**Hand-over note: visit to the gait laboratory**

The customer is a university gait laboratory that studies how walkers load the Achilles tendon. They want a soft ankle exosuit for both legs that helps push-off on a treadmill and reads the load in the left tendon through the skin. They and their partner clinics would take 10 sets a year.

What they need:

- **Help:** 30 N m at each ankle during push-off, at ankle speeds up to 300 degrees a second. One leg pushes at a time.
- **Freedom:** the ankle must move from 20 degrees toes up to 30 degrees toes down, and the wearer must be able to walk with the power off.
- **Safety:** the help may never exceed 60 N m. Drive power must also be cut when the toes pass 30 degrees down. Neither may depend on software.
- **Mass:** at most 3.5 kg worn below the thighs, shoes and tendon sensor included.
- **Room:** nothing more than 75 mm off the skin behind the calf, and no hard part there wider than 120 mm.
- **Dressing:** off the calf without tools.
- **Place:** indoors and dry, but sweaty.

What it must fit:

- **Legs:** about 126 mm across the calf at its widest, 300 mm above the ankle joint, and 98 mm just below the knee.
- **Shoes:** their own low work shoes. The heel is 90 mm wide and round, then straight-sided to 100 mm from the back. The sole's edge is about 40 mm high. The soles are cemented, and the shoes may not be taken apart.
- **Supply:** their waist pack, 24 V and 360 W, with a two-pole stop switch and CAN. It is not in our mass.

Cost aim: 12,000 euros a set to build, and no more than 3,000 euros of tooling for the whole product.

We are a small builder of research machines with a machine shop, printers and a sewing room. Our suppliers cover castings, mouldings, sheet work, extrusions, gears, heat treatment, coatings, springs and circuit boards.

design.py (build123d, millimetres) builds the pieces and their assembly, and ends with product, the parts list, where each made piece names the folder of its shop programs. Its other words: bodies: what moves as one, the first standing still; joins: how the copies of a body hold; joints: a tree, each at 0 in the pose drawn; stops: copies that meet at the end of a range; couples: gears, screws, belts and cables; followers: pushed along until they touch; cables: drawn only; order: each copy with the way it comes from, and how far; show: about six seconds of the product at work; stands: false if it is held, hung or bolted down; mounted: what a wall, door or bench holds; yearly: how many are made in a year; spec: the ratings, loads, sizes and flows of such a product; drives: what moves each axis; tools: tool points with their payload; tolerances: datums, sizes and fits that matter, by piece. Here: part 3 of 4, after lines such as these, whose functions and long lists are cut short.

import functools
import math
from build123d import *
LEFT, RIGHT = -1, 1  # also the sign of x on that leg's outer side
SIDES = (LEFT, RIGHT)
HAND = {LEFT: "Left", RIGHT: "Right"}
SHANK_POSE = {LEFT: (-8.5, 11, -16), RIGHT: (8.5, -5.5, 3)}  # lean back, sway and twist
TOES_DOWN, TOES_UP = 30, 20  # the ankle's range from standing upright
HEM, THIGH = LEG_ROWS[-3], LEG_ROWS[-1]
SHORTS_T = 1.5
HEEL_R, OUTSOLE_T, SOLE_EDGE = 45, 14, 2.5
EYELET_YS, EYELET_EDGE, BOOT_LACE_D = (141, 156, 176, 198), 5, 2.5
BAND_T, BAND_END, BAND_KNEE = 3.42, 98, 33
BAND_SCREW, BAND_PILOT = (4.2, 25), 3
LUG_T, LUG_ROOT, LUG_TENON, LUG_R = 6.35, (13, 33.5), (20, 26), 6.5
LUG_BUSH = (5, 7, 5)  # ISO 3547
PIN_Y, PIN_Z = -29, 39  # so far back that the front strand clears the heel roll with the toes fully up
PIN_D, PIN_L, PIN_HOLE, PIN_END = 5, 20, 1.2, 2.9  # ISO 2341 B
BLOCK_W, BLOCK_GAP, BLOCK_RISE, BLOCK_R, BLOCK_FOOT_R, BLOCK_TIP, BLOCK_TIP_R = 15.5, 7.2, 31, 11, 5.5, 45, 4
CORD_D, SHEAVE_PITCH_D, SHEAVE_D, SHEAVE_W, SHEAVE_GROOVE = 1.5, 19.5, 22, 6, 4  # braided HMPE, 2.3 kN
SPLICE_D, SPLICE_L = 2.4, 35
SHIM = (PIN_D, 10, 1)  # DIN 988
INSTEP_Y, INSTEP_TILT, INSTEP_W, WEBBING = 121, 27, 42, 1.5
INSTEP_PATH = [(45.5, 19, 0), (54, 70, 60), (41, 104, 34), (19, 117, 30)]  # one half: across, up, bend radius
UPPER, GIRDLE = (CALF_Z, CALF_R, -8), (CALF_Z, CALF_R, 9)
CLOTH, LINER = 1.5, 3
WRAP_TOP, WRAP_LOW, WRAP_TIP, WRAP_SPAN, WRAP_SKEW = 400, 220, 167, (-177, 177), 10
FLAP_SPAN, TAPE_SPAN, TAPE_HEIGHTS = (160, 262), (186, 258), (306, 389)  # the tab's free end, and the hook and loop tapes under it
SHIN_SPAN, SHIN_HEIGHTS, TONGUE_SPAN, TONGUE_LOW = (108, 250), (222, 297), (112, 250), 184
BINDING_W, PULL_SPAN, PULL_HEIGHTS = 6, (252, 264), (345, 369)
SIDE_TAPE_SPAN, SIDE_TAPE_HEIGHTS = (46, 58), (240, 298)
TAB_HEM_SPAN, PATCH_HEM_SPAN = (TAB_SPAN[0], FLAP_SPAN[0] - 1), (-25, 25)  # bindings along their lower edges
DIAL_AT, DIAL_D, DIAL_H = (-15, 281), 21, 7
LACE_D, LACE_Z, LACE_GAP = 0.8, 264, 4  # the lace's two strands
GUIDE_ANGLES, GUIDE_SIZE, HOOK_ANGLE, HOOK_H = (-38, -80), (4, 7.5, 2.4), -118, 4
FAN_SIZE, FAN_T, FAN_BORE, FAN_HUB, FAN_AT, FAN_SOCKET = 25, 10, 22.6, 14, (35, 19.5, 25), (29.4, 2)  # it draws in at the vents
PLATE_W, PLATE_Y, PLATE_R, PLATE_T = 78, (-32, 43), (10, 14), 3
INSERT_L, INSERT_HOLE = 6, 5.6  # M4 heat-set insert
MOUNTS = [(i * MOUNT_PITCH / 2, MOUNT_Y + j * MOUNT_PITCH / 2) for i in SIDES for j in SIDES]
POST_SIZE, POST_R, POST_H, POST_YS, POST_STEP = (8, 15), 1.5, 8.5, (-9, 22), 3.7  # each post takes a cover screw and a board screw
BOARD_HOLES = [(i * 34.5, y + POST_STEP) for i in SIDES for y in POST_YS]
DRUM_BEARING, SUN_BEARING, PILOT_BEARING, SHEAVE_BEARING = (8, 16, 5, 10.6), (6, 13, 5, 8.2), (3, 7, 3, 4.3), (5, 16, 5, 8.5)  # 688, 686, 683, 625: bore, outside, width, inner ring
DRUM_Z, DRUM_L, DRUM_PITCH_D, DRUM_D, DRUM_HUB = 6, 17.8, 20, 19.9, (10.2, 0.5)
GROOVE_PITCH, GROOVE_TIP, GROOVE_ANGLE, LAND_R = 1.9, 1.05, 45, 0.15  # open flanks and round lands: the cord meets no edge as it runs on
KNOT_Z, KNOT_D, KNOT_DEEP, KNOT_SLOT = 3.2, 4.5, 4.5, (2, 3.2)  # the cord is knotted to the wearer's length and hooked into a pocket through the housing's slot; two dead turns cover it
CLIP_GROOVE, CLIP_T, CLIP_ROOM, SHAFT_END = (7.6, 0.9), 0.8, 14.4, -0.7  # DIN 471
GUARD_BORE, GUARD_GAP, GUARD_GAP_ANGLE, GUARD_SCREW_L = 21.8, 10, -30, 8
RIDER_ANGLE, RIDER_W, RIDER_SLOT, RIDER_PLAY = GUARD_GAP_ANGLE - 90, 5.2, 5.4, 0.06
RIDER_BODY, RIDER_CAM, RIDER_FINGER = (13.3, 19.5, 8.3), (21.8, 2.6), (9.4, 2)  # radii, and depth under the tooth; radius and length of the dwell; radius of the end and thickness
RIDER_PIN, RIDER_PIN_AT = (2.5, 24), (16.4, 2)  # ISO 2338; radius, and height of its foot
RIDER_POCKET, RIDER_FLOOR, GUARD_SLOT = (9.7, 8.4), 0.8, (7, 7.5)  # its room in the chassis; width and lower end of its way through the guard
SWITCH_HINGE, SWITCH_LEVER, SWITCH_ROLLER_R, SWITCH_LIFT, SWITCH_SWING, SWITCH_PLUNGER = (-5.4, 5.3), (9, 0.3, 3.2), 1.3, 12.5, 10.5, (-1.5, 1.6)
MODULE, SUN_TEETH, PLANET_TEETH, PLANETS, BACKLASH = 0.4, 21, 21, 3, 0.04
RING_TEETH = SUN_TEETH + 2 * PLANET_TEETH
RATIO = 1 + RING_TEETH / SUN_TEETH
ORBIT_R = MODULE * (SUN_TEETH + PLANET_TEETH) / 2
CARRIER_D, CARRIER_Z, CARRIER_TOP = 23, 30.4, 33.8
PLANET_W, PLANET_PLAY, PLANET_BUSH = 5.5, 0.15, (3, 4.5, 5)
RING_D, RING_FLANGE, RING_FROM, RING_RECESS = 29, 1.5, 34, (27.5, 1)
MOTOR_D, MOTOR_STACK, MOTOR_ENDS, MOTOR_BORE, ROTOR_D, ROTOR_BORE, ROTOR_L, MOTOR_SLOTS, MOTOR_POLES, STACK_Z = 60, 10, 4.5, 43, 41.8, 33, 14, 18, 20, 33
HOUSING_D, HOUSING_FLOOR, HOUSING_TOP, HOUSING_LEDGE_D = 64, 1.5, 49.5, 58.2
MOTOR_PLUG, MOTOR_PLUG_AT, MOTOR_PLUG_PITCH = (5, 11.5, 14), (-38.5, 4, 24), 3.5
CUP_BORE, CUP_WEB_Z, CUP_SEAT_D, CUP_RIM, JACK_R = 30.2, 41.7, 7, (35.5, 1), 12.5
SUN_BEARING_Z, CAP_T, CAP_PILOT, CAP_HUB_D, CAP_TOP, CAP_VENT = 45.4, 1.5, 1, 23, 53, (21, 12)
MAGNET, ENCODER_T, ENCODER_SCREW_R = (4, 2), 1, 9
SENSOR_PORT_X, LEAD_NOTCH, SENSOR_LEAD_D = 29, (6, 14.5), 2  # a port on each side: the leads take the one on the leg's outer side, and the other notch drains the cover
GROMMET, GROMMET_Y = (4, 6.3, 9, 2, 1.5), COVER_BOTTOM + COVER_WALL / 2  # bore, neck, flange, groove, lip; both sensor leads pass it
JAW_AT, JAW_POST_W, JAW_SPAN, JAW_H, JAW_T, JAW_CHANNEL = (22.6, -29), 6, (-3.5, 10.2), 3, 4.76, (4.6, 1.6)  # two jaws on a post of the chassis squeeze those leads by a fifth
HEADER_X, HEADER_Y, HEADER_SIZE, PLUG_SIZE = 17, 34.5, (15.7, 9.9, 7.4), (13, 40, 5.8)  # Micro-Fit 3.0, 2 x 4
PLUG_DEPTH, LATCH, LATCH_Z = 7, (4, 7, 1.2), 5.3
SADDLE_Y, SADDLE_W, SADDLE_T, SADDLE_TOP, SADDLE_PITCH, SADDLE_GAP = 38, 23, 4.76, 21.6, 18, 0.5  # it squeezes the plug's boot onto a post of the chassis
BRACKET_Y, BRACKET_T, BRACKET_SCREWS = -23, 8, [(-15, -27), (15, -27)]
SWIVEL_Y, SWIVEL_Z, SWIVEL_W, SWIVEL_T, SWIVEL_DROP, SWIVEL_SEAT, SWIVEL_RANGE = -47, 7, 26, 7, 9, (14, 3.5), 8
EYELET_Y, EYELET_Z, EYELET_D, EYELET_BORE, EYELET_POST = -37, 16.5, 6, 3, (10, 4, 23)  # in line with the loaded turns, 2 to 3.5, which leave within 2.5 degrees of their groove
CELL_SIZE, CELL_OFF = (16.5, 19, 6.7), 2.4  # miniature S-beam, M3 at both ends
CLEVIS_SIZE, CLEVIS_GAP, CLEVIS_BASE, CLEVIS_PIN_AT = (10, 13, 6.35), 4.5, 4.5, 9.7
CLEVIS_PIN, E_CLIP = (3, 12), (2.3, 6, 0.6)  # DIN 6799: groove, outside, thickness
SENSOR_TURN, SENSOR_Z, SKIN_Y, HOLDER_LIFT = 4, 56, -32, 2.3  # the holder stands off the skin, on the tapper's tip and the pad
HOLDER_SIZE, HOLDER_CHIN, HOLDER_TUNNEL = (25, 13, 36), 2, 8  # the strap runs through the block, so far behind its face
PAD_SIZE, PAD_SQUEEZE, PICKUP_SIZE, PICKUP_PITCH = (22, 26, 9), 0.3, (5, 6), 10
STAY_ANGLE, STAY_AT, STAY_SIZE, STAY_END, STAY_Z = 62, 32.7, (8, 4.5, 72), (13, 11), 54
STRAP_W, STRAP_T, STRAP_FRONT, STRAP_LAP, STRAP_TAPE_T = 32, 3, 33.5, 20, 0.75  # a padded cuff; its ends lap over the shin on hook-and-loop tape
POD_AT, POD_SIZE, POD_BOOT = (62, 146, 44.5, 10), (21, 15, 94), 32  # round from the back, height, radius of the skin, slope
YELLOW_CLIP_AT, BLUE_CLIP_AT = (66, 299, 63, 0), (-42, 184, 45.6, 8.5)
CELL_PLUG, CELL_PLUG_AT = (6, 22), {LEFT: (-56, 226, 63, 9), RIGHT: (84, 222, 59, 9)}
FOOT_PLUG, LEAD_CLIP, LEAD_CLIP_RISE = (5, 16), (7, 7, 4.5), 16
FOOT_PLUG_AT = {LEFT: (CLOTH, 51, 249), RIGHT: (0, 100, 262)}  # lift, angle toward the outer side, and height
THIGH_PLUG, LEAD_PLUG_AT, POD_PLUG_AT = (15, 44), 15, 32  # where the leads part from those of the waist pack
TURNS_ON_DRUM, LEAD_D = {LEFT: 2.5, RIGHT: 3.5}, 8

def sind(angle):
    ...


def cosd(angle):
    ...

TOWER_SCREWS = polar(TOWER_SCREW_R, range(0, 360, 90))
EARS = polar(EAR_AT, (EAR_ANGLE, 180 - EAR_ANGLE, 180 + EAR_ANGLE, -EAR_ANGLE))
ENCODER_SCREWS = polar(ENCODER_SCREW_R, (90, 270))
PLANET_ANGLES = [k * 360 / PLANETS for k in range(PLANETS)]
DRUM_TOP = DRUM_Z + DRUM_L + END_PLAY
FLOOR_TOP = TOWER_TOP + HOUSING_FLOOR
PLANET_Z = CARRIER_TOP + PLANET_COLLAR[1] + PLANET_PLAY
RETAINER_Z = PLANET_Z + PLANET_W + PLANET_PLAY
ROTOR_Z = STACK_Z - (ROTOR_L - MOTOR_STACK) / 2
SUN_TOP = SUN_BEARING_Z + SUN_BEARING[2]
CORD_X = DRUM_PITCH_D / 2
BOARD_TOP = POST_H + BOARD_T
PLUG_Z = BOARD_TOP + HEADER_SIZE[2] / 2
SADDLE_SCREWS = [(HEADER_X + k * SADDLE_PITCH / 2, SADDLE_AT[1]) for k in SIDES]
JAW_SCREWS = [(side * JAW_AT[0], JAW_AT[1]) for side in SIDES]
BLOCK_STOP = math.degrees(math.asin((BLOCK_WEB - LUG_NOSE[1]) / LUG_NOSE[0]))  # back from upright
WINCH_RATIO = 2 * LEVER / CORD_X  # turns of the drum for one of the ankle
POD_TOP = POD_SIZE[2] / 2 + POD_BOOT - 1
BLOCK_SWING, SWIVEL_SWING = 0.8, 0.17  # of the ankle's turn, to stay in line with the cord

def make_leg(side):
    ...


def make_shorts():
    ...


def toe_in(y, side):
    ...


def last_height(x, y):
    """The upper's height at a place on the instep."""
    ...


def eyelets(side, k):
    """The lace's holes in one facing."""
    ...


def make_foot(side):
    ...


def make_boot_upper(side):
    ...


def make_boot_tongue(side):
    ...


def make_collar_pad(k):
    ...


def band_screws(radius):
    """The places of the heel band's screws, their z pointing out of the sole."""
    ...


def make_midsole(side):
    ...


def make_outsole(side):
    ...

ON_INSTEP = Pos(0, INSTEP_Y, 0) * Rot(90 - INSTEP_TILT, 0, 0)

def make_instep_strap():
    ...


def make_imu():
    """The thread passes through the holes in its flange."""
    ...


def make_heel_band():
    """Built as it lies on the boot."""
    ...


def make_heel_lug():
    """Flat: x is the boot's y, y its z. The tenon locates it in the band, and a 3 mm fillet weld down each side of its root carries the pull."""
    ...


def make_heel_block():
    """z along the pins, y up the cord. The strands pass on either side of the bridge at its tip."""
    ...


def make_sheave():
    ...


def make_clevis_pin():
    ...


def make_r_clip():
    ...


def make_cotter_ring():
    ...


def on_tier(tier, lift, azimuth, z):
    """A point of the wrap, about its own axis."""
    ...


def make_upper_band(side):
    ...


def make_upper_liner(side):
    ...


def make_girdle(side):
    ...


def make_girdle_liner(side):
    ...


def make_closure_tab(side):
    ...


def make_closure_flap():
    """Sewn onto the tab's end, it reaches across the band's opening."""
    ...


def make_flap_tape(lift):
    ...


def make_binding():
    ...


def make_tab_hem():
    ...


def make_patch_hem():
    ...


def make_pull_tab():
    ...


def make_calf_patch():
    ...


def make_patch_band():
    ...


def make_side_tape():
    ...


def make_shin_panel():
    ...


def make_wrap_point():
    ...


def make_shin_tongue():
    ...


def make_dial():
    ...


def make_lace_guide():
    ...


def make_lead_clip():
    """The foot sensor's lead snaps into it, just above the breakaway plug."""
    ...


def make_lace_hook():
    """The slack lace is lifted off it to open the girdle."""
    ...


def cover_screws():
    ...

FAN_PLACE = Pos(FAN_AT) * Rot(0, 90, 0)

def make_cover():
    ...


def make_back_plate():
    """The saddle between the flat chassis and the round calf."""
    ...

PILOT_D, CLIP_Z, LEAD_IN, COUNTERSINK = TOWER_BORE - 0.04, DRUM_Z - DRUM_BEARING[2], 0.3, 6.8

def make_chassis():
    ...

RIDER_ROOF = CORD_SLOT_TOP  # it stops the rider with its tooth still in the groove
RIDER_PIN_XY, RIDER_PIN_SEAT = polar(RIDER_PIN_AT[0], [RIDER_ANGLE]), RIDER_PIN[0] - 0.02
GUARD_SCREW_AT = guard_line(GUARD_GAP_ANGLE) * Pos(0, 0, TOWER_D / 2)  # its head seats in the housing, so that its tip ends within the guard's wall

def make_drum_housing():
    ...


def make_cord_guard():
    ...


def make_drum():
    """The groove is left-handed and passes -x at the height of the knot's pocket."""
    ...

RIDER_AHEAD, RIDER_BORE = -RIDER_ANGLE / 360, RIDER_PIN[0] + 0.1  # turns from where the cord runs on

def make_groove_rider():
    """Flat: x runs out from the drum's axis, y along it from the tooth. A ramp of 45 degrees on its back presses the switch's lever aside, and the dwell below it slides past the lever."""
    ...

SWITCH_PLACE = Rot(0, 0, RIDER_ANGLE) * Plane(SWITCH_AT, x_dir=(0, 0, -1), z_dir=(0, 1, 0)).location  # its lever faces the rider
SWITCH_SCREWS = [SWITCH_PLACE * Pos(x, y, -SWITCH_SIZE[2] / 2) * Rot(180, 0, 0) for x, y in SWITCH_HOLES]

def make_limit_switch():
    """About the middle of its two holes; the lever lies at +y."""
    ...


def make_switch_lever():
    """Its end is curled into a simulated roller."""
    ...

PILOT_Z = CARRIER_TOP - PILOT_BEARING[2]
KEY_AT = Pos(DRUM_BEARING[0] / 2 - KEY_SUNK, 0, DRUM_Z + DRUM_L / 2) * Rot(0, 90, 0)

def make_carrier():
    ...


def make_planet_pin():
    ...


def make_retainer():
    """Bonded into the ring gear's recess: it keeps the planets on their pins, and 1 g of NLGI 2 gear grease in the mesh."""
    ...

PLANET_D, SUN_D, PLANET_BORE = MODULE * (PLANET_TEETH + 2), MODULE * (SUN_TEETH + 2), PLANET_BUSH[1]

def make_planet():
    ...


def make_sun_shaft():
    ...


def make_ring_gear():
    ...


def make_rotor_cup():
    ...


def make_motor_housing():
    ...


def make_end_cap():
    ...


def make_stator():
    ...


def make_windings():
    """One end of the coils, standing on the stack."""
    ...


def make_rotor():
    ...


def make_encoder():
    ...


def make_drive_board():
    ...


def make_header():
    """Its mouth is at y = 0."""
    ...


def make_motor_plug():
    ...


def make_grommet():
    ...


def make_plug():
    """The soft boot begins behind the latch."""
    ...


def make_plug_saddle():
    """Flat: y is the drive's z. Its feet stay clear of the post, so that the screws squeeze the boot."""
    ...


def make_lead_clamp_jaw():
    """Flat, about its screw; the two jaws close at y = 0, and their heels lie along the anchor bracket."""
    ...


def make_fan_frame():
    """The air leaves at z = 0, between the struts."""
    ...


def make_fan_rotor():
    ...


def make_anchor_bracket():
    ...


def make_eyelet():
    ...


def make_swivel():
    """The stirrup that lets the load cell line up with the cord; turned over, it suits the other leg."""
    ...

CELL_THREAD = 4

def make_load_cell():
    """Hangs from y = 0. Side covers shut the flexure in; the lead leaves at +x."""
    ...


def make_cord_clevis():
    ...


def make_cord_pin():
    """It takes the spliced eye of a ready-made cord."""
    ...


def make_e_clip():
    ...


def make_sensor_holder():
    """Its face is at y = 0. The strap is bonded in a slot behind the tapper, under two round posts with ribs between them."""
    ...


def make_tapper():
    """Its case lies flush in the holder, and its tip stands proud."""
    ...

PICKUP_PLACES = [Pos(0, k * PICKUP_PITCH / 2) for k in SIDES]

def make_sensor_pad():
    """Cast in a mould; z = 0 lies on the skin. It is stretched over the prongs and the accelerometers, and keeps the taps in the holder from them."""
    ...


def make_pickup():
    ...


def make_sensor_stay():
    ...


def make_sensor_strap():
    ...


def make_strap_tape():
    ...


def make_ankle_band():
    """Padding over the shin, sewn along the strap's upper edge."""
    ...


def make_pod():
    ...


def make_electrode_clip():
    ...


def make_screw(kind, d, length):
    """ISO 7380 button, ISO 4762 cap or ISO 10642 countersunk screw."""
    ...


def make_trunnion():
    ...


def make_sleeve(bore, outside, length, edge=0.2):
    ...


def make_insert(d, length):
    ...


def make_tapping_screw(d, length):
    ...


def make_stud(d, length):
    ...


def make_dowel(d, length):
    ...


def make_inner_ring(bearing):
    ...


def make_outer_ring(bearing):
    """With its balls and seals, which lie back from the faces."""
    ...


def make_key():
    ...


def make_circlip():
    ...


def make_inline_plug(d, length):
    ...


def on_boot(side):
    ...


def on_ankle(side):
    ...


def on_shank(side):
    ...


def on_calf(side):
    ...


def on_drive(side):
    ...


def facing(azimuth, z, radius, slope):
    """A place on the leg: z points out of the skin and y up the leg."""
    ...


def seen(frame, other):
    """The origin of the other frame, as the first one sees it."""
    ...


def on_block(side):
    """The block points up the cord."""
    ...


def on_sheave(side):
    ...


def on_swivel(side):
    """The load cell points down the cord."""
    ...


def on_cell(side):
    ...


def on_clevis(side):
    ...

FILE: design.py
def on_instep(side):
    return on_boot(side) * ON_INSTEP


def on_imu(side):
    return on_instep(side) * Pos(0, INSTEP_PATH[-1][1] + WEBBING) * Rot(-90, 0, 0)


def on_thigh(side):
    _, _, _, y, x = THIGH
    return on_shank(side) * Pos(-side * x, y, 0)


def inline(frame, at, size):
    """An inline plug that lies along the leg; its z points up."""
    return frame * facing(*at) * Pos(0, -size[1] / 2, size[0] / 2) * Rot(-90, 0, 0)


def on_girdle(side, lift, azimuth, z):
    return on_calf(side) * facing(side * azimuth, z, -on_tier(GIRDLE, lift, 0, z).Y, GIRDLE[2])


def on_guides(side):
    return [on_girdle(side, 0, a, LACE_Z) for a in GUIDE_ANGLES]


def on_hook(side):
    return on_girdle(side, CLOTH, HOOK_ANGLE, LACE_Z)


def on_foot_plug(side):
    return on_girdle(side, *FOOT_PLUG_AT[side]) * Pos(0, -FOOT_PLUG[1] / 2, FOOT_PLUG[0] / 2) * Rot(-90, 0, 0)


def on_lead_clip(side):
    return on_girdle(side, *FOOT_PLUG_AT[side]) * Pos(0, LEAD_CLIP_RISE)


def on_cell_plug(side):
    return inline(on_calf(side), CELL_PLUG_AT[side], CELL_PLUG)


def on_thigh_plug(side, azimuth=LEAD_PLUG_AT):
    (low, r0, *_), (high, r1, *_) = HEM, THIGH
    rise, z = (r1 - r0) / (high - low), high - THIGH_PLUG[1] / 2
    return inline(on_thigh(side), (azimuth, z, r0 + rise * (z - low) + SHORTS_T, math.degrees(math.atan(rise))), THIGH_PLUG)


def on_grommet(side):
    return on_drive(side) * Pos(side * SENSOR_PORT_X, GROMMET_Y, LEAD_NOTCH[1] - LEAD_NOTCH[0] / 2)


def on_jaws(side):
    return on_drive(side) * Pos(*JAW_SCREWS[SIDES.index(side)], POST_H + JAW_H) * Rot(0, 0, 90 - 90 * side)


def rider_z(side):
    return DRUM_Z + KNOT_Z + GROOVE_PITCH * (TURNS_ON_DRUM[side] + RIDER_AHEAD)


def on_rider(side):
    return on_drive(side) * Rot(0, 0, RIDER_ANGLE) * Pos(0, 0, rider_z(side)) * Rot(90, 0, 0)


def on_plug(side):
    return on_drive(side) * Pos(HEADER_X, HEADER_Y - PLUG_DEPTH, PLUG_Z)


def both(frame, piece, *places):
    """Copies of a piece for the left leg, then for the right."""
    return [frame(side) * place * piece for side in SIDES for place in places or [Location()]]


def around(piece, span):
    """Copies of a panel that is drawn about the back of the calf, turned to the middle of its span."""
    return [on_calf(side) * Rot(0, 0, side * sum(span) / 2) * piece for side in SIDES]


def at_height(z, points=((0, 0),), over=False):
    return [Pos(x, y, z) * Rot(180 * over, 0, 0) for x, y in points]


def planets_at(z):
    return [Rot(0, 0, a) * Pos(ORBIT_R, 0, z) for a in PLANET_ANGLES]


ON_SENSOR = on_shank(LEFT) * Rot(0, 0, SENSOR_TURN)
ON_HOLDER = ON_SENSOR * Pos(0, SKIN_Y - HOLDER_LIFT, SENSOR_Z)
ON_PAD = ON_HOLDER * Pos(0, HOLDER_LIFT + PAD_SQUEEZE, -(HOLDER_SIZE[2] + PAD_SIZE[1]) / 2) * Rot(90, 0, 0)
ON_PICKUPS = [ON_PAD * place * Pos(0, 0, PAD_SQUEEZE) for place in PICKUP_PLACES]
ON_STRAP_TAPES = [ON_SENSOR * Pos(0, STRAP_FRONT + STRAP_T + layer * STRAP_TAPE_T, SENSOR_Z) for layer in (0.5, 1.5)]
ON_STAYS = [ON_SENSOR * facing(k * STAY_ANGLE, STAY_Z, STAY_AT, 1.5) for k in SIDES]
ON_POD = on_calf(LEFT) * facing(*POD_AT) * Pos(0, 0, POD_SIZE[1] / 2) * Rot(-90, 0, 0)
ON_YELLOW_CLIP, ON_BLUE_CLIP = (on_calf(LEFT) * facing(*at) for at in (YELLOW_CLIP_AT, BLUE_CLIP_AT))
BLOCK_PINS = [Pos(0, y, -BLOCK_W / 2) * Rot(180, 0, 0) for y in (0, BLOCK_RISE)]
PIN_HOLE_Z = PIN_L - PIN_END - BLOCK_W / 2
DRUM_BEARINGS = at_height(CLIP_Z) + at_height(DRUM_TOP)
SHEAVE_BEARING_AT = Pos(0, 0, -SHEAVE_BEARING[2] / 2)
LUG_AT = Rot(90, 90, 0) * Pos(0, 0, -LUG_T / 2)
CORD_PIN_AT = Pos(-CLEVIS_SIZE[0] / 2, -CLEVIS_PIN_AT) * Rot(0, -90, 0)

if __name__ == "__main__":
    pad = {k: make_collar_pad(k) for k in SIDES}
    sleeve_pin, plug, clip = make_clevis_pin(), make_plug(), make_electrode_clip()
    point, patch, band, hem, guide = make_wrap_point(), make_calf_patch(), make_patch_band(), make_patch_hem(), make_lace_guide()
    dial, cell_plug, thigh_plug = make_dial(), make_inline_plug(*CELL_PLUG), make_inline_plug(*THIGH_PLUG)
    stay, pickup, tape = make_sensor_stay(), make_pickup(), make_strap_tape()
    assembly = Compound(children=[
        on_shank(LEFT) * make_leg(LEFT),  # Left leg-1
        on_shank(RIGHT) * make_leg(RIGHT),  # Right leg-1
        on_boot(LEFT) * make_foot(LEFT),  # Left foot-1
        on_boot(RIGHT) * make_foot(RIGHT),  # Right foot-1
        *both(on_thigh, make_shorts()),  # Shorts leg
        on_boot(LEFT) * make_boot_upper(LEFT),  # Left boot upper-1
        on_boot(RIGHT) * make_boot_upper(RIGHT),  # Right boot upper-1
        on_boot(LEFT) * make_boot_tongue(LEFT),  # Left boot tongue-1
        on_boot(RIGHT) * make_boot_tongue(RIGHT),  # Right boot tongue-1
        on_boot(LEFT) * make_midsole(LEFT),  # Left midsole-1
        on_boot(RIGHT) * make_midsole(RIGHT),  # Right midsole-1
        on_boot(LEFT) * make_outsole(LEFT),  # Left outsole-1
        on_boot(RIGHT) * make_outsole(RIGHT),  # Right outsole-1
        *both(on_boot, pad[LEFT]),  # Collar pad A
        *both(on_boot, pad[RIGHT]),  # Collar pad B
        *both(on_boot, make_heel_band()),  # Heel band
        *both(on_boot, make_tapping_screw(*BAND_SCREW), *band_screws(HEEL_R + BAND_T)),  # Band screw
        *both(on_boot, make_heel_lug(), LUG_AT),  # Heel lug
        *both(on_boot, make_sleeve(LUG_BUSH[0] + 0.02, LUG_BUSH[1] + 0.04, LUG_BUSH[2]), LUG_AT * Pos(PIN_Y, PIN_Z, (LUG_T - LUG_BUSH[2]) / 2)),  # Lug bush
        *both(on_block, make_heel_block()),  # Heel block
        *both(on_block, sleeve_pin, *BLOCK_PINS),  # Block pin
        *both(on_block, make_sleeve(*SHIM, 0.05), *at_height(BLOCK_W / 2, [(0, 0), (0, BLOCK_RISE)])),  # Pin washer
        *both(on_block, make_cotter_ring(), Pos(0, 0, PIN_HOLE_Z)),  # Cotter ring
        *both(on_sheave, make_r_clip(), Pos(0, 0, PIN_HOLE_Z)),  # R-clip
        *both(on_sheave, make_sheave(), Pos(0, 0, -SHEAVE_W / 2)),  # Sheave
        *both(on_sheave, make_inner_ring(SHEAVE_BEARING), SHEAVE_BEARING_AT),  # Sheave bearing inner
        *both(on_sheave, make_sleeve(*SHIM, 0.05), *at_height(-SHEAVE_BEARING[2] / 2, over=True), *at_height(SHEAVE_BEARING[2] / 2)),  # Sheave shim
        *both(on_sheave, make_outer_ring(SHEAVE_BEARING), SHEAVE_BEARING_AT),  # Sheave bearing outer

        *both(on_instep, make_instep_strap()),  # Instep strap
        *both(on_imu, make_imu()),  # Foot sensor
        on_calf(LEFT) * make_upper_band(LEFT),  # Left upper band-1
        on_calf(RIGHT) * make_upper_band(RIGHT),  # Right upper band-1
        on_calf(LEFT) * make_upper_liner(LEFT),  # Left upper liner-1
        on_calf(RIGHT) * make_upper_liner(RIGHT),  # Right upper liner-1
        on_calf(LEFT) * make_girdle(LEFT),  # Left girdle-1
        on_calf(RIGHT) * make_girdle(RIGHT),  # Right girdle-1
        on_calf(LEFT) * make_girdle_liner(LEFT),  # Left girdle liner-1
        on_calf(RIGHT) * make_girdle_liner(RIGHT),  # Right girdle liner-1
        on_calf(LEFT) * make_closure_tab(LEFT),  # Left closure tab-1
        on_calf(RIGHT) * make_closure_tab(RIGHT),  # Right closure tab-1
        *around(make_flap_tape(CLOTH / 2), TAPE_SPAN),  # Loop tape
        *around(make_flap_tape(CLOTH), TAPE_SPAN),  # Hook tape
        *around(make_closure_flap(), FLAP_SPAN),  # Closure flap
        *both(on_calf, make_binding()),  # Binding
        *around(make_tab_hem(), TAB_HEM_SPAN),  # Tab hem
        *around(make_pull_tab(), PULL_SPAN),  # Pull tab
        *[on_calf(s) * Rot(0, 0, s * WRAP_SKEW) * patch for s in SIDES],  # Calf patch
        *[on_calf(s) * Rot(0, 0, s * WRAP_SKEW) * band for s in SIDES],  # Patch band
        *[on_calf(s) * Rot(0, 0, s * WRAP_SKEW) * hem for s in SIDES],  # Patch hem
        *around(make_side_tape(), SIDE_TAPE_SPAN),  # Side tape
        *[on_calf(s) * Rot(0, 0, s * WRAP_SKEW) * point for s in SIDES],  # Wrap point
        *around(make_shin_panel(), SHIN_SPAN),  # Shin panel
        *around(make_shin_tongue(), TONGUE_SPAN),  # Shin tongue
        *[on_girdle(s, CLOTH, *DIAL_AT) * dial for s in SIDES],  # Lace dial
        *[place * guide for s in SIDES for place in on_guides(s)],  # Lace guide
        *both(on_hook, make_lace_hook()),  # Lace hook
        *both(on_lead_clip, make_lead_clip()),  # Lead clip
        *both(on_drive, make_back_plate()),  # Back plate
        *both(on_drive, make_insert(4, INSERT_L), *at_height(0, MOUNTS)),  # Plate insert
        *both(on_drive, make_screw("button", 4, 8), *at_height(PLATE_T, MOUNTS)),  # Mount screw
        *both(on_drive, make_chassis()),  # Chassis
        *both(on_drive, make_screw("countersunk", 3, 8), *at_height(0, TOWER_SCREWS + BRACKET_SCREWS, over=True)),  # Chassis screw
        *both(on_drive, make_drum_housing()),  # Drum housing
        *both(on_drive, make_cord_guard(), Rot(0, 0, GUARD_GAP_ANGLE)),  # Cord guard
        *both(on_drive, make_screw("countersunk", 3, GUARD_SCREW_L), GUARD_SCREW_AT),  # Guard screw
        *both(on_drive, make_inner_ring(DRUM_BEARING), *DRUM_BEARINGS),  # Drum bearing inner
        *both(on_drive, make_outer_ring(DRUM_BEARING), *DRUM_BEARINGS),  # Drum bearing outer
        *both(on_drive, make_carrier()),  # Carrier
        *both(on_drive, make_key(), KEY_AT),  # Drum key
        *both(on_drive, make_drum(), Pos(0, 0, DRUM_Z)),  # Drum
        *both(on_rider, make_groove_rider()),  # Groove rider
        *both(on_drive, make_dowel(*RIDER_PIN), *at_height(RIDER_PIN_AT[1], RIDER_PIN_XY)),  # Rider pin
        *both(on_drive, make_limit_switch(), SWITCH_PLACE),  # Limit switch
        *both(on_drive, make_switch_lever(), SWITCH_PLACE),  # Switch lever
        *both(on_drive, make_screw("cap", 1.6, 8), *SWITCH_SCREWS),  # Switch screw
        *both(on_drive, make_circlip(), Pos(0, 0, CLIP_Z - CLIP_T)),  # Circlip
        *both(on_drive, make_planet_pin(), *planets_at(CARRIER_TOP)),  # Planet pin
        *both(on_drive, make_planet(), *planets_at(PLANET_Z)),  # Planet
        *both(on_drive, make_sleeve(PLANET_BUSH[0] + 0.02, PLANET_BORE + 0.02, PLANET_BUSH[2]), *planets_at(PLANET_Z + (PLANET_W - PLANET_BUSH[2]) / 2)),  # Planet bush
        *both(on_drive, make_retainer(), Pos(0, 0, RETAINER_Z)),  # Retainer
        *both(on_drive, make_inner_ring(PILOT_BEARING), Pos(0, 0, PILOT_Z)),  # Pilot bearing inner
        *both(on_drive, make_outer_ring(PILOT_BEARING), Pos(0, 0, PILOT_Z)),  # Pilot bearing outer
        *both(on_drive, make_motor_housing()),  # Motor housing
        *both(on_drive, make_ring_gear()),  # Ring gear
        *both(on_drive, make_screw("button", 2.5, 8), *at_height(FLOOR_TOP + RING_FLANGE, TOWER_SCREWS)),  # Ring screw
        *both(on_drive, make_stator(), Pos(0, 0, STACK_Z)),  # Stator
        *both(on_drive, make_windings(), *at_height(STACK_Z, over=True), Pos(0, 0, STACK_Z + MOTOR_STACK)),  # Windings
        *both(on_drive, make_rotor(), Pos(0, 0, ROTOR_Z)),  # Rotor
        *both(on_drive, make_rotor_cup()),  # Rotor cup
        *both(on_drive, make_sun_shaft()),  # Sun shaft
        *both(on_drive, make_inner_ring(SUN_BEARING), Pos(0, 0, SUN_BEARING_Z)),  # Sun bearing inner
        *both(on_drive, make_outer_ring(SUN_BEARING), Pos(0, 0, SUN_BEARING_Z)),  # Sun bearing outer
        *both(on_drive, make_end_cap()),  # End cap
        *both(on_drive, make_screw("button", 2.5, 6), *at_height(HOUSING_TOP + CAP_T, EARS)),  # Cap screw
        *both(on_drive, make_dowel(*MAGNET), Pos(0, 0, SUN_TOP - MAGNET[1] / 2)),  # Encoder magnet
        *both(on_drive, make_encoder(), Pos(0, 0, CAP_TOP)),  # Encoder
        *both(on_drive, make_screw("cap", 2, 5), *at_height(CAP_TOP + ENCODER_T, ENCODER_SCREWS)),  # Encoder screw
        *both(on_drive, make_drive_board(), Pos(0, 0, POST_H)),  # Drive board
        *both(on_drive, make_screw("button", 2.5, 6), *at_height(BOARD_TOP, BOARD_HOLES)),  # Board screw
        *both(on_drive, make_header(), Pos(HEADER_X, HEADER_Y, BOARD_TOP)),  # Power header
        *both(on_drive, make_motor_plug(), Pos(MOTOR_PLUG_AT)),  # Motor plug
        on_plug(LEFT) * plug,  # Left power plug-1
        on_plug(RIGHT) * plug,  # Right power plug-1
        *both(on_drive, make_plug_saddle(), Pos(HEADER_X, SADDLE_Y + SADDLE_T) * Rot(90, 0, 0)),  # Plug saddle
        *both(on_drive, make_screw("cap", 2.5, 20), *at_height(SADDLE_TOP, SADDLE_SCREWS)),  # Saddle screw
        *both(on_drive, make_cover()),  # Cover
        *both(on_drive, make_fan_frame(), FAN_PLACE),  # Fan frame
        *both(on_drive, make_fan_rotor(), FAN_PLACE),  # Fan rotor
        *both(on_grommet, make_grommet(), Rot(90, 0, 0)),  # Lead grommet
        *both(on_jaws, make_lead_clamp_jaw(), *(Rot(k * 90, 0, 0) * Pos(0, 0, -JAW_T / 2) for k in SIDES)),  # Lead clamp jaw
        *both(on_jaws, make_screw("cap", 2.5, 12), Pos(0, 0, JAW_H)),  # Jaw screw
        *both(on_drive, make_screw("button", 3, 10), *cover_screws()),  # Cover screw
        *both(on_drive, make_anchor_bracket()),  # Anchor bracket
        *both(on_drive, make_eyelet(), Pos(CORD_X, EYELET_Y + EYELET_POST[1] / 2, EYELET_Z) * Rot(-90, 0, 0)),  # Eyelet
        *both(on_swivel, make_swivel()),  # Swivel
        *both(on_swivel, make_trunnion(), *(Rot(0, k * 90, 0) * Pos(0, 0, SWIVEL_W / 2) for k in SIDES)),  # Trunnion screw
        *both(on_cell, make_load_cell()),  # Load cell
        *both(on_cell, make_screw("button", 3, 8), Pos(0, SWIVEL_SEAT[1]) * Rot(-90, 0, 0)),  # Cell screw
        *both(on_clevis, make_stud(3, 2 * CELL_THREAD), Pos(0, -CELL_THREAD) * Rot(90, 0, 0)),  # Cell stud
        *both(on_clevis, make_cord_clevis()),  # Cord clevis
        *both(on_clevis, make_cord_pin(), CORD_PIN_AT),  # Cord pin
        *both(on_clevis, make_e_clip(), CORD_PIN_AT * Pos(0, 0, -CLEVIS_SIZE[0] - 0.22 - E_CLIP[2])),  # Cord pin clip
        *both(on_cell_plug, cell_plug),  # Cell plug
        *both(on_foot_plug, make_inline_plug(*FOOT_PLUG)),  # Foot plug
        *both(on_thigh_plug, thigh_plug),  # Lead plug
        on_thigh_plug(LEFT, POD_PLUG_AT) * thigh_plug,  # Pod plug-1
        ON_HOLDER * make_sensor_holder(),  # Sensor holder-1
        ON_HOLDER * make_tapper(),  # Tapper-1
        ON_PAD * make_sensor_pad(),  # Sensor pad-1
        *[place * pickup for place in ON_PICKUPS],  # Accelerometer
        *[place * stay for place in ON_STAYS],  # Sensor stay
        ON_SENSOR * Pos(0, 0, SENSOR_Z) * make_sensor_strap(),  # Sensor strap-1
        ON_STRAP_TAPES[0] * tape,  # Strap loop tape-1
        ON_STRAP_TAPES[1] * tape,  # Strap hook tape-1
        ON_SENSOR * make_ankle_band(),  # Ankle band-1
        ON_POD * make_pod(),  # Amplifier pod-1
        ON_YELLOW_CLIP * clip,  # Yellow clip-1
        ON_BLUE_CLIP * clip,  # Blue clip-1
    ])


# ================================================================ the product
def each(side, name, count=1):
    """The copies of a piece on one leg."""
    return [f"{name}-{SIDES.index(side) * count + k + 1}" for k in range(count)]


def one(side, name):
    return each(side, name)[0]


def own(side, name):
    return f"{HAND[side]} {name}-1"


def ones(side, *names):
    return [one(side, name) for name in names]


def part(side, name):
    return f"{HAND[side].lower()} {name}"


def point_of(frame, *xyz):
    return tuple((frame * Pos(*xyz)).position)


def way_of(frame, *xyz):
    return tuple((Vector(point_of(frame, *xyz)) - frame.position).normalized())


def made(name, material, finish, **more):
    return {name: {"folder": name.lower().replace(" ", "_"), "material": material, "finish": finish, **more}}


def bought(what, material, finish, grams, **more):
    return {"bought": what, "material": material, "finish": finish, "grams": grams, **more}


def tapped(d, pitch, start, end, male=False):
    return {"male": male, "d": d, "pitch": pitch, "from": start, "to": end}


BOOT, FAN = "low laced work shoe with a cemented sole", "fan 25 x 25 x 10, 12 V 0.6 W, ball bearing"
MOTOR = "frameless torque motor 60 x 10, bore 33, 0.5 N m, wound for 24 V 11 A, thermistor"
SWITCH = "subminiature microswitch with simulated roller lever, 13 x 6, gold contacts, 0.1 A"
ALUMINIUM, ANODISED, CLOTH_BLACK, CLOTH_GREY = "aluminium 6061-T6", "#1c1c1e anodised aluminium", "#1b1b1e fabric", "#34353a fabric"
SHIM_RING = bought("shim ring 5 x 10 x 1, steel, DIN 988", "steel strip, cold rolled", "steel", 0.46)
PIECES = {
    "Shorts leg": bought("wearer's shorts", "fabric", CLOTH_BLACK, 15, prop=True),
    "Collar pad A": bought(BOOT, "foam", "#3a3030 plastic", 4),
    "Collar pad B": bought(BOOT, "foam", "#3a3030 plastic", 4),
    **made("Heel band", "structural steel S355", "#7d7045 paint"),
    "Band screw": {"bought": "TAPPING 4.2x25", "finish": "stainless steel"},
    **made("Heel lug", "structural steel S355", "#7d7045 paint"),
    "Lug bush": bought("wrapped composite bush 5 x 7 x 5", "steel, bronze and PTFE", "bronze", 0.71),
    **made("Heel block", "aluminium 7075-T6", ANODISED),
    "Block pin": bought("clevis pin ISO2341 B 5 x 20, 1.2 mm cross hole, stainless, ground to f7", "stainless steel", "stainless steel", 3.67),
    "Pin washer": SHIM_RING,
    "Cotter ring": bought("ring cotter 11, wire 0.6", "spring steel", "stainless steel", 0.08, flexible=True),
    "R-clip": bought("R-clip 1 mm for a 5 mm pin", "spring steel", "dark steel", 0.3, flexible=True),
    **made("Sheave", ALUMINIUM, ANODISED),
    "Sheave bearing inner": {"bought": "BEARING 625"},  # 670 N static, over the proof load of 600 N
    "Sheave bearing outer": {"bought": "BEARING 625"},
    "Sheave shim": SHIM_RING,
    **made("Instep strap", "fabric", "#5a55d2 fabric"),
    "Foot sensor": bought("cased inertial sensor with a sew-on flange, 6 axes, UART, 3.3 V", "ABS", "black plastic", 8),
    "Loop tape": bought("knitted loop tape, sew-on, cut to 76 x 84", "fabric", CLOTH_BLACK, 1.5),
    "Hook tape": bought("low-profile hook tape, sew-on, cut to 76 x 84", "fabric", CLOTH_BLACK, 2),
    **made("Closure flap", "fabric", "#44454c fabric"),
    **made("Binding", "fabric", CLOTH_BLACK),
    **made("Tab hem", "fabric", "#44454c fabric"),
    **made("Patch hem", "fabric", CLOTH_GREY),
    **made("Pull tab", "fabric", "#c8783c fabric"),
    **made("Calf patch", "fabric", CLOTH_GREY),
    **made("Patch band", "fabric", CLOTH_GREY),
    **made("Side tape", "fabric", CLOTH_GREY),
    **made("Wrap point", "fabric", CLOTH_BLACK),
    **made("Shin panel", "fabric", CLOTH_GREY),
    **made("Shin tongue", "fabric", CLOTH_BLACK),
    "Lace dial": bought("ratchet lace dial 21 mm, sew-on, with steel lace", "PA6", "black plastic", 6),
    "Lace guide": bought("twin lace guide, sew-on", "PA6", "black plastic", 0.3),
    "Lace hook": bought("open lace hook, sew-on", "PA6", "black plastic", 0.4),
    "Lead clip": bought("cable clip for a 2 mm lead, sew-on", "PA6", "black plastic", 0.2),
    **made("Back plate", "ASA", "black plastic"),
    "Plate insert": bought("heat-set insert M4 x 6, knurl 6.3, for a 5.6 mm hole", "brass", "brass", 0.8, threads=[tapped(4, 0.7, (0, 0, 0), (0, 0, -INSERT_L))]),
    "Mount screw": {"bought": "ISO7380 M4x8"},
    **made("Chassis", ALUMINIUM, ANODISED),
    "Chassis screw": {"bought": "ISO10642 M3x8"},
    **made("Drum housing", ALUMINIUM, "aluminium"),
    **made("Cord guard", "acetal (POM)", "white plastic"),
    "Guard screw": {"bought": "ISO10642 M3x8"},
    "Drum bearing inner": {"bought": "BEARING 688"},
    "Drum bearing outer": {"bought": "BEARING 688"},
    **made("Carrier", "alloy steel 42CrMo4", "steel"),
    "Drum key": bought("parallel key DIN6885 A 2 x 2 x 14, steel C45", "steel C45", "bright steel", 0.4),
    **made("Drum", "aluminium 7075-T6", "aluminium"),
    **made("Groove rider", "acetal (POM)", "white plastic"),
    "Rider pin": {"bought": "ISO2338 2.5x24"},
    "Limit switch": bought(SWITCH, "PBT", "black plastic", 0.52),
    "Switch lever": bought(SWITCH, "stainless steel 301", "stainless steel", 0.1),
    "Switch screw": {"bought": "ISO4762 M1.6x8"},
    "Circlip": bought("shaft circlip DIN 471 8 x 0.8, groove 7.6 x 0.9", "spring steel", "blackened steel", 0.2, flexible=True),
    **made("Planet pin", "case-hardening steel 16MnCr5", "steel"),
    **made("Planet", "case-hardening steel 16MnCr5", "steel"),
    "Planet bush": bought("wrapped composite bush 3 x 4.5 x 5", "steel, bronze and PTFE", "bronze", 0.3),
    **made("Retainer", "phosphor bronze", "bronze"),
    "Pilot bearing inner": {"bought": "BEARING 683"},
    "Pilot bearing outer": {"bought": "BEARING 683"},
    **made("Motor housing", ALUMINIUM, ANODISED),
    **made("Ring gear", "alloy steel 42CrMo4", "steel"),
    "Ring screw": {"bought": "ISO7380 M2.5x8"},
    "Stator": bought(MOTOR, "laminated silicon steel", "steel", 68),
    "Windings": bought(MOTOR, "copper, potted", "copper", 35),
    "Rotor": bought(MOTOR, "steel ring with neodymium magnets", "nickel", 54),
    **made("Rotor cup", "aluminium 7075-T6", "aluminium"),
    **made("Sun shaft", "case-hardening steel 16MnCr5", "steel"),
    "Sun bearing inner": {"bought": "BEARING 686"},
    "Sun bearing outer": {"bought": "BEARING 686"},
    **made("End cap", ALUMINIUM, ANODISED),
    "Cap screw": {"bought": "ISO7380 M2.5x6"},
    "Encoder magnet": {"bought": "MAGNET 4x2"},  # magnetised across its diameter
    "Encoder": bought("on-axis magnetic encoder module 23 mm, 14 bit, SPI, 3.3 V", "FR4", "green", 2),
    "Encoder screw": {"bought": "ISO4762 M2x5"},
    **made("Drive board", "FR4", "green"),
    "Board screw": {"bought": "ISO7380 M2.5x6"},
    "Power header": bought("Micro-Fit 3.0 board header, 2 x 4, right angle, keyed, 8.5 A a pin", "PA6-GF30", "black plastic", 2),
    "Left power plug": bought("Micro-Fit 3.0 latching plug, 2 x 4, keyed, with black boot, 8.5 A a pin", "PA6", "black plastic", 6),
    "Right power plug": bought("Micro-Fit 3.0 latching plug, 2 x 4, keyed, with white boot, 8.5 A a pin", "PA6", "white plastic", 6),
    "Motor plug": bought("inline connector pair, 3 pins, 15 A, keyed", "PA6", "yellow plastic", 2.5),
    **made("Plug saddle", ALUMINIUM, "aluminium"),
    "Saddle screw": {"bought": "ISO4762 M2.5x20"},
    **made("Cover", "resin", "#8b9190 plastic"),
    "Fan frame": bought(FAN, "PBT", "black plastic", 4.6),
    "Fan rotor": bought(FAN, "PBT", "black plastic", 3.2),
    "Lead grommet": bought("rubber grommet for a 6 mm hole, 6 x 4, 2 mm panel", "rubber", "black rubber", 0.2),
    **made("Lead clamp jaw", ALUMINIUM, "aluminium"),
    "Jaw screw": {"bought": "ISO4762 M2.5x12"},
    "Cover screw": {"bought": "ISO7380 M3x10"},
    **made("Anchor bracket", "aluminium 7075-T6", ANODISED),
    "Eyelet": bought("flanged ceramic eyelet 6 x 3 x 4, radiused and polished", "alumina", "white", 0.5),
    **made("Swivel", "aluminium 7075-T6", ANODISED),
    "Trunnion screw": bought("shoulder screw 4 x 6, M3, stainless", "stainless steel", "stainless steel", 1.7, threads=[tapped(3, 0.5, (0, 0, -1.5), (0, 0, -7), male=True)]),
    "Load cell": bought("miniature S-beam load cell 445 N, 2 mV/V, M3", "aluminium", "#d9c4c6 paint", 9,
                        threads=[tapped(3, 0.5, (0, 0, 0), (0, -CELL_THREAD - 1, 0)), tapped(3, 0.5, (0, -CELL_SIZE[1], 0), (0, CELL_THREAD + 1 - CELL_SIZE[1], 0))]),
    "Cell screw": {"bought": "ISO7380 M3x8", "finish": "stainless steel"},
    "Cell stud": {"bought": "ROD M3x8"},
    **made("Cord clevis", "aluminium 7075-T6", "aluminium"),
    "Cord pin": bought("clevis pin 3 x 12 with a groove for an E-clip, stainless", "stainless steel", "stainless steel", 0.8),
    "Cord pin clip": {"bought": "DIN6799 2.3"},
    "Cell plug": bought("push-pull inline connector pair, size 00, 4 pins, keyed", "brass", "chrome", 4),
    "Foot plug": bought("breakaway inline connector pair, 4 pins, keyed, no latch, parts at 8 N", "brass", "dark steel", 1.5),
    "Lead plug": bought("inline connector pair, 8 pins, 10 A, keyed, with clip", "PA6", "black plastic", 14),
    "Pod plug": bought("inline connector pair, 8 pins, 1 A, keyed, with clip", "PA6", "black plastic", 14),
    **made("Sensor holder", "resin", "#2a93c0 plastic"),
    "Tapper": bought("voice coil tapper 11 x 9 x 18 over its tip, 8 ohm, 1 W", "steel", "steel", 8),
    **made("Sensor pad", "silicone", "#b4ecdc rubber"),
    "Accelerometer": bought("miniature IEPE accelerometer 5 mm, 10 mV/g", "titanium", "steel", 0.5),
    **made("Sensor stay", "resin", "#2a93c0 plastic"),
    **made("Sensor strap", "fabric", CLOTH_BLACK),
    "Strap loop tape": bought("loop tape 20 mm, sew-on, cut to 32", "fabric", CLOTH_BLACK, 0.2),
    "Strap hook tape": bought("hook tape 20 mm, sew-on, cut to 32", "fabric", CLOTH_BLACK, 0.2),
    **made("Ankle band", "fabric", CLOTH_GREY),
    "Amplifier pod": bought("inline two-channel IEPE conditioner, 24 V, 4 mA a channel", "ABS", "black plastic", 40),
    "Yellow clip": bought("muscle electrode with clip, yellow", "PP", "#dde04a plastic", 2),
    "Blue clip": bought("muscle electrode with clip, blue", "PP", "#62a8dc plastic", 2),
}
for hand in HAND.values():
    wearer = f"wearer's {hand.lower()} leg and foot, with its ankle joint"
    PIECES |= {
        f"{hand} leg": bought(wearer, "plastic", "#dfb69c plastic", 4200, prop=True),
        f"{hand} foot": bought(wearer, "plastic", "#dfb69c plastic", 1000, prop=True),
        f"{hand} boot upper": bought(BOOT, "leather", "#d6a954 leather", 177),
        f"{hand} boot tongue": bought(BOOT, "leather", "#d6a954 leather", 13),
        f"{hand} midsole": bought(BOOT, "polyurethane", "#ebe3ba plastic", 110),
        f"{hand} outsole": bought(BOOT, "rubber", "#a58a5e rubber", 190),
        **made(f"{hand} upper band", "fabric", CLOTH_GREY),
        **made(f"{hand} upper liner", "foam", CLOTH_BLACK),
        **made(f"{hand} girdle", "fabric", CLOTH_BLACK),
        **made(f"{hand} girdle liner", "foam", CLOTH_BLACK),
        **made(f"{hand} closure tab", "fabric", "#44454c fabric"),
    }


def bodies(s):
    inner, outer = each(s, "Drum bearing inner", 2), ones(s, "Pilot bearing outer")
    return {
        part(s, "foot"): [own(s, n) for n in ("foot", "boot upper", "boot tongue", "midsole", "outsole")] + each(s, "Band screw", 4)
        + ones(s, "Collar pad A", "Collar pad B", "Heel band", "Heel lug", "Lug bush", "Instep strap", "Foot sensor"),
        part(s, "block"): ones(s, "Heel block", "Cotter ring", "R-clip", "Sheave bearing inner") + each(s, "Block pin", 2) + each(s, "Pin washer", 2) + each(s, "Sheave shim", 2),
        part(s, "sheave"): ones(s, "Sheave", "Sheave bearing outer"),
        part(s, "drum"): ones(s, "Carrier", "Drum key", "Drum", "Circlip") + each(s, "Planet pin", PLANETS) + inner + outer,
        part(s, "rotor"): ones(s, "Sun shaft", "Rotor cup", "Rotor", "Encoder magnet", "Pilot bearing inner", "Sun bearing inner"),
        part(s, "swivel"): ones(s, "Swivel", "Load cell", "Cell screw", "Cell stud", "Cord clevis", "Cord pin", "Cord pin clip") + each(s, "Trunnion screw", 2),
        part(s, "fan"): ones(s, "Fan rotor"),
        part(s, "rider"): ones(s, "Groove rider"),
        part(s, "switch"): ones(s, "Switch lever"),
        **{part(s, f"planet {k + 1}"): list(pair) for k, pair in enumerate(zip(each(s, "Planet", PLANETS), each(s, "Planet bush", PLANETS)))},
    }


def joins(s):
    """Every thread in metal also gets medium thread locker."""
    band, girdle, tab = own(s, "upper band"), own(s, "girdle"), own(s, "closure tab")
    pairs = {
        "press": [("Pilot bearing outer", "Carrier"), ("Sun bearing outer", "End cap"), ("Rotor cup", "Sun shaft"), ("Sheave bearing outer", "Sheave"), ("Lug bush", "Heel lug"), ("Rider pin", "Drum housing")],
        "glue": [("Stator", "Motor housing"), ("Rotor", "Rotor cup"), ("Encoder magnet", "Sun shaft"), ("Eyelet", "Anchor bracket"), ("Retainer", "Ring gear"), ("Fan frame", "Cover")],
        "weld": [("Heel lug", "Heel band")],
        "solder": [("Power header", "Drive board")],
        "sew": [("Lace dial", "Calf patch"), ("Patch band", "Calf patch"), ("Patch hem", "Calf patch"), ("Lace hook", "Shin panel"), ("Hook tape", "Closure flap"), ("Pull tab", "Closure flap")],
    }
    return [
        *([one(s, a), one(s, b), how] for how, some in pairs.items() for a, b in some),
        *([a, b, "press"] for a, b in zip(each(s, "Drum bearing outer", 2), ones(s, "Chassis", "Drum housing"))),
        *([a, b, "press"] for a, b in zip(each(s, "Planet bush", PLANETS), each(s, "Planet", PLANETS))),
        *([pin, one(s, "Carrier"), "press"] for pin in each(s, "Planet pin", PLANETS)),
        *([insert, one(s, "Back plate"), "press"] for insert in each(s, "Plate insert", 4)),
        # The band is cemented to the sole's roughened edge with two-part polyurethane, all round, and then screwed
        *([one(s, "Heel band"), own(s, sole), "glue"] for sole in ("midsole", "outsole")),
        # Panels that meet edge to edge are zigzag stitched over a tape. Shin panel and tongue are sewn on the outer side only; the lace draws the panel's free end toward the back
        *([a, band, "sew"] for a in (own(s, "upper liner"), girdle, tab, *ones(s, "Binding", "Loop tape", "Back plate"))),
        *([a, girdle, "sew"] for a in (own(s, "girdle liner"), *ones(s, "Calf patch", "Side tape", "Wrap point", "Shin panel", "Shin tongue"), *each(s, "Lace guide", 2))),
        *([a, tab, "sew"] for a in ones(s, "Closure flap", "Tab hem")),
        [one(s, "Lead clip"), one(s, "Side tape") if s == LEFT else girdle, "sew"],
        [own(s, "upper liner"), own(s, "leg"), "rests"],  # drawn tight by flap and dial, and held by friction and the swell of the calf
        [own(s, "boot upper"), own(s, "foot"), "rests"],  # it fits round the foot
        [one(s, "Shorts leg"), own(s, "leg"), "rests"],  # it clings by its stretch
        [one(s, "Instep strap"), own(s, "midsole"), "glue"],  # by hook-and-loop pads that are glued to the sole
        [one(s, "Foot sensor"), one(s, "Instep strap"), "sew"],  # through the six holes in its flange
    ]


SENSOR_JOINS = [
    ["Tapper-1", "Sensor holder-1", "glue"], ["Sensor pad-1", "Sensor holder-1", "press"], ["Sensor strap-1", "Sensor holder-1", "glue"], ["Ankle band-1", "Sensor strap-1", "sew"],
    *([f"Accelerometer-{k}", "Sensor pad-1", "press"] for k in (1, 2)), *([f"Sensor stay-{k}", "Sensor strap-1", "glue"] for k in (1, 2)),
    *([f"Strap {kind} tape-1", "Sensor strap-1", "sew"] for kind in ("loop", "hook")),
    # The strap pulls between the tapper's tip and the pad, so that both are pressed onto the tendon; the skin's give is left out
    *([worn, "Left leg-1", "rests"] for worn in ("Tapper-1", "Sensor stay-1", "Sensor stay-2")),
]
POD_HANGS = {"name": "pod", "type": "ball", "on": "wearer", "moves": "pod", "at": point_of(ON_POD, 0, 0, POD_TOP), "axis": way_of(ON_POD, 0, 0, 1), "slack": True}  # on its lead


def block_stop(s):
    """How far a slack block falls back from where it stands."""
    up = seen(on_boot(s), on_sheave(s)) - Vector(0, PIN_Y, PIN_Z)
    return BLOCK_STOP + math.degrees(math.atan2(up.Y, up.Z))


def rider_range(s):
    return [RIDER_FLOOR + RIDER_BODY[2] - rider_z(s), RIDER_ROOF - RIDER_FINGER[1] / 2 - rider_z(s)]


def stops(s):
    return [
        {"joint": part(s, "block"), "at": block_stop(s), "between": ones(s, "Heel block", "Heel lug")},
        *({"joint": part(s, "rider"), "at": at, "between": ones(s, "Groove rider", end)} for at, end in zip(rider_range(s), ("Chassis", "Drum housing"))),
    ]


def joints(s):
    def hinge(name, on, frame, axis, moves=None, **more):
        return {"name": part(s, name), "type": "hinge", "on": on, "moves": part(s, moves or name), "at": point_of(frame, 0, 0, 0), "axis": way_of(frame, *axis), **more}

    lean, drive = SHANK_POSE[s][0], on_drive(s)
    return [
        hinge("ankle", "wearer", on_ankle(s), (1, 0, 0), "foot", range=[lean - TOES_DOWN, lean + TOES_UP]),
        hinge("block", part(s, "foot"), on_block(s), (0, 0, 1), range=[BLOCK_SWING * (-lean - TOES_UP), block_stop(s)], holds_by="load"),  # forward, as far as the cord swings it
        hinge("sheave", part(s, "block"), on_sheave(s), (0, 0, 1)),
        hinge("swivel", "wearer", on_swivel(s), (s, 0, 0), range=[-SWIVEL_RANGE, SWIVEL_RANGE], holds_by="load"),  # as far as the cord swings it
        hinge("fan", "wearer", drive * FAN_PLACE * Pos(0, 0, FAN_T / 2), (0, 0, 1)),
        hinge("drum", "wearer", drive * Pos(0, 0, DRUM_Z + DRUM_L / 2), (0, 0, 1)),
        hinge("rider", "wearer", on_rider(s) * Pos(RIDER_PIN_AT[0], -RIDER_BODY[2] / 2), (0, 1, 0), type="slide", range=rider_range(s)),
        hinge("switch", "wearer", drive * SWITCH_PLACE * Pos(SWITCH_HINGE), (0, 0, -1), range=[0, SWITCH_SWING]),
        hinge("rotor", "wearer", drive * Pos(0, 0, CUP_WEB_Z), (0, 0, 1)),
        *(hinge(f"planet {k + 1}", part(s, "drum"), drive * place, (0, 0, 1)) for k, place in enumerate(planets_at(PLANET_Z + PLANET_W / 2))),
    ]


def couples(s):
    planets = each(s, "Planet", PLANETS)
    return [
        {"follows": part(s, "drum"), "drive": part(s, "ankle"), "ratio": -WINCH_RATIO, "cable": True},  # for the lever of standing and a taut cord
        {"follows": part(s, "rider"), "drive": part(s, "drum"), "ratio": GROOVE_PITCH / 360, "between": ones(s, "Groove rider", "Drum"), "left": True},
        {"follows": part(s, "rotor"), "drive": part(s, "drum"), "ratio": RATIO, "between": [one(s, "Sun shaft"), planets[0]], "planet": True},
        *({"follows": part(s, f"planet {k + 1}"), "drive": part(s, "drum"), "ratio": -RING_TEETH / PLANET_TEETH, "between": [planet, one(s, "Ring gear")], "planet": True} for k, planet in enumerate(planets)),
    ]


# Electrics. The waist pack (24 V 2 Ah battery, fuses, latching two-pole stop button, gait computer, tapper's amplifier) is left out: its leads end at the plugs on the shorts.
#   24 V motor rail    waist pack through the stop button's first pole, 11 A rated and 15 A peak a leg: two pins each way in the braided lead, 15 A fuse and a DC link for 7.5 A of ripple on the drive board
#   12 V rail          a core of its own through the stop button's second pole, 10 ohm against ringing and a step-down on the drive board, 0.15 A: gate drivers, fan
#   3.3 V rail         a core of its own that the stop button leaves on, 10 ohm and a clamp diode for plugging in live, step-down on the drive board, 0.2 A: controller, CAN, amplifiers, encoder, load cell, foot sensor
#   Motor              three half bridges (60 V, 35 A) with Kelvin-tapped shunts: three 0.75 mm2 phase leads through the motor plug; its thermistor: a twin lead to an analogue input
#   Fan                12 V 0.05 A: a red and a black lead with a service loop, to a socket at the board's free edge; a thermistor on the board watches the air under the cover
#   Encoder            SPI: flat lead over the end cap. Its turns are counted from the taut cord of standing, and the count outlives a stop
#   Load cell          bridge amplifier: lead through the cell plug. Above 440 N at the heel, or with a plug out or any core open or shorted, comparators shut the 12 V rail and the bridge without software
#   Limit switch       normally closed, 3.3 V 1 mA: two leads to its socket. It feeds the same enable line, so that too much cord on the drum, or a broken lead, shuts the bridge; the encoder's count is checked on it
#   Foot sensor        UART: lead through a clip on the wrap and a breakaway plug, down the outer side of the shank. With the load cell's it is clamped to the chassis, ahead of a latching plug
#   Gait computer      CAN: a pair in the braided lead
#   Small leads        end in keyed JST plugs at the board's sockets; those plugs are left out, and a lead of several cores is one cable
#   Stop button        opens the motor rail and the gates' supply of both legs without software, so that a back-driven motor can't keep its bridge alive; there is no brake, so the cords then pay out freely
#   Accelerometers     24 V 20 mA from the waist pack through the pod plug: the pod feeds each with 4 mA and sends both signals back
#   Tapper             1 W amplifier in the waist pack, 0.5 A peak: a pair through the pod plug and down the front of the shin
#   Muscle electrodes  through the pod plug
def stop(frame, xyz, way=None, body="wearer"):
    return body, Vector(point_of(frame, *xyz)), way and Vector(way_of(frame, *way))

def round_leg(s, *places):
    """Points given by their angle from the back, their radius and their height."""
    return [stop(on_calf(s), (r * sind(a), -r * cosd(a), z)) for a, r, z in places]


def cable(d, finish, *stops):
    through = []
    for k, (body, here, way) in enumerate(stops):
        before, after = stops[max(k - 1, 0)][1], stops[min(k + 1, len(stops) - 1)][1]
        way = way or sum((v.normalized() for v in (here - before, after - here) if v.length), Vector())
        through.append([body, tuple(here), tuple(way.normalized())])
    return {"d": d, "finish": finish, "through": through}


def straight(a, b):
    return [(body, here, b[1] - a[1]) for body, here, _ in (a, b)]


def cord(s):
    """From its knot in the drum, round the heel sheave and back up to the clevis, where it ends in a spliced eye."""
    d, drum, block, swivel, r = on_drive(s), part(s, "drum"), part(s, "block"), part(s, "swivel"), SHEAVE_PITCH_D / 2
    start, turns = DRUM_Z + KNOT_Z, TURNS_ON_DRUM[s]
    knot = stop(d, (KNOT_SLOT[1] - (DRUM_D + CORD_D) / 2, 0, start), (0, 1, 0), drum)
    wound = [stop(d * Rot(0, 0, -a), (-CORD_X, 0, start + GROOVE_PITCH * a / 360), (0, 1, 0), drum) for a in range(45, round(360 * turns) + 1, 45)]
    eyelet = [stop(d, (CORD_X, EYELET_Y + k * EYELET_POST[1] / 2, EYELET_Z), (0, -1, 0)) for k in (1, -1)]
    sheave = [stop(on_sheave(s) * Rot(0, 0, a), (-r, 0, 0), (0, -1, 0), block) for a in range(0, 181, 45)]
    eye = stop(on_clevis(s), (0, -CLEVIS_PIN_AT - (CLEVIS_PIN[0] + CORD_D) / 2, 0), body=swivel)  # the eye's loop round the pin is left out
    tuck = swivel, eye[1] + SPLICE_L * (sheave[-1][1] - eye[1]).normalized(), None
    lip = stop(d, (CORD_X, EYELET_Y - EYELET_POST[1] / 2 - 3, EYELET_Z))
    return [cable(CORD_D, "#707176 fabric", knot, *wound, *eyelet, *straight(lip, sheave[0]), *sheave[1:-1], *straight(sheave[-1], eye)), cable(SPLICE_D, "#707176 fabric", *straight(tuck, eye))]


def lace(s):
    """From the dial through the guides on the inner side, round the hook on the shin panel's free end, and back. The dial's ratchet holds it tight."""
    def strand(k):
        over = lambda a, z, lift: stop(on_calf(s), tuple(on_tier(GIRDLE, lift, s * a, z)))
        guided = [stop(place, (0, k * LACE_GAP / 2, GUIDE_SIZE[2] / 2), (-k * s, 0, 0)) for place in on_guides(s)]
        between = [over(a, LACE_Z + k * LACE_GAP / 2, CLOTH + LACE_D) for a in (sum(GUIDE_ANGLES) / 2, (GUIDE_ANGLES[1] + HOOK_ANGLE) / 2)]
        return [over(DIAL_AT[0] - 5 - 2 * k, DIAL_AT[1] - 6 + 2 * k, CLOTH + 1), guided[0], between[0], guided[1], between[1]]

    turn = [stop(on_hook(s), (-s * LACE_GAP / 2 * sind(a), LACE_GAP / 2 * cosd(a), HOOK_H / 2), (-s * cosd(a), -sind(a), 0)) for a in (0, 90, 180)]
    return cable(LACE_D, "black plastic", *strand(1), *turn, *reversed(strand(-1)))


def boot_lace(s):
    """Crossed from eyelet to eyelet over the tongue; its knot is left out."""
    rows = list(zip(*(eyelets(s, k) for k in SIDES)))
    holes = [row[k % 2] for k, row in enumerate(rows)] + [row[1 - k % 2] for k, row in enumerate(rows)][::-1]
    over = [holes[0]]
    for a, b in zip(holes, holes[1:] + holes[:1]):
        between = [a + (b - a) * t for t in (0.2, 0.5, 0.8)]
        over += [*(Vector(p.X, p.Y, last_height(p.X - toe_in(p.Y, s), p.Y) + BOOT_LACE_D / 2) for p in between), b]
    return cable(BOOT_LACE_D, "#b98d45 fabric", *(stop(on_boot(s), tuple(p), body=part(s, "foot")) for p in over))
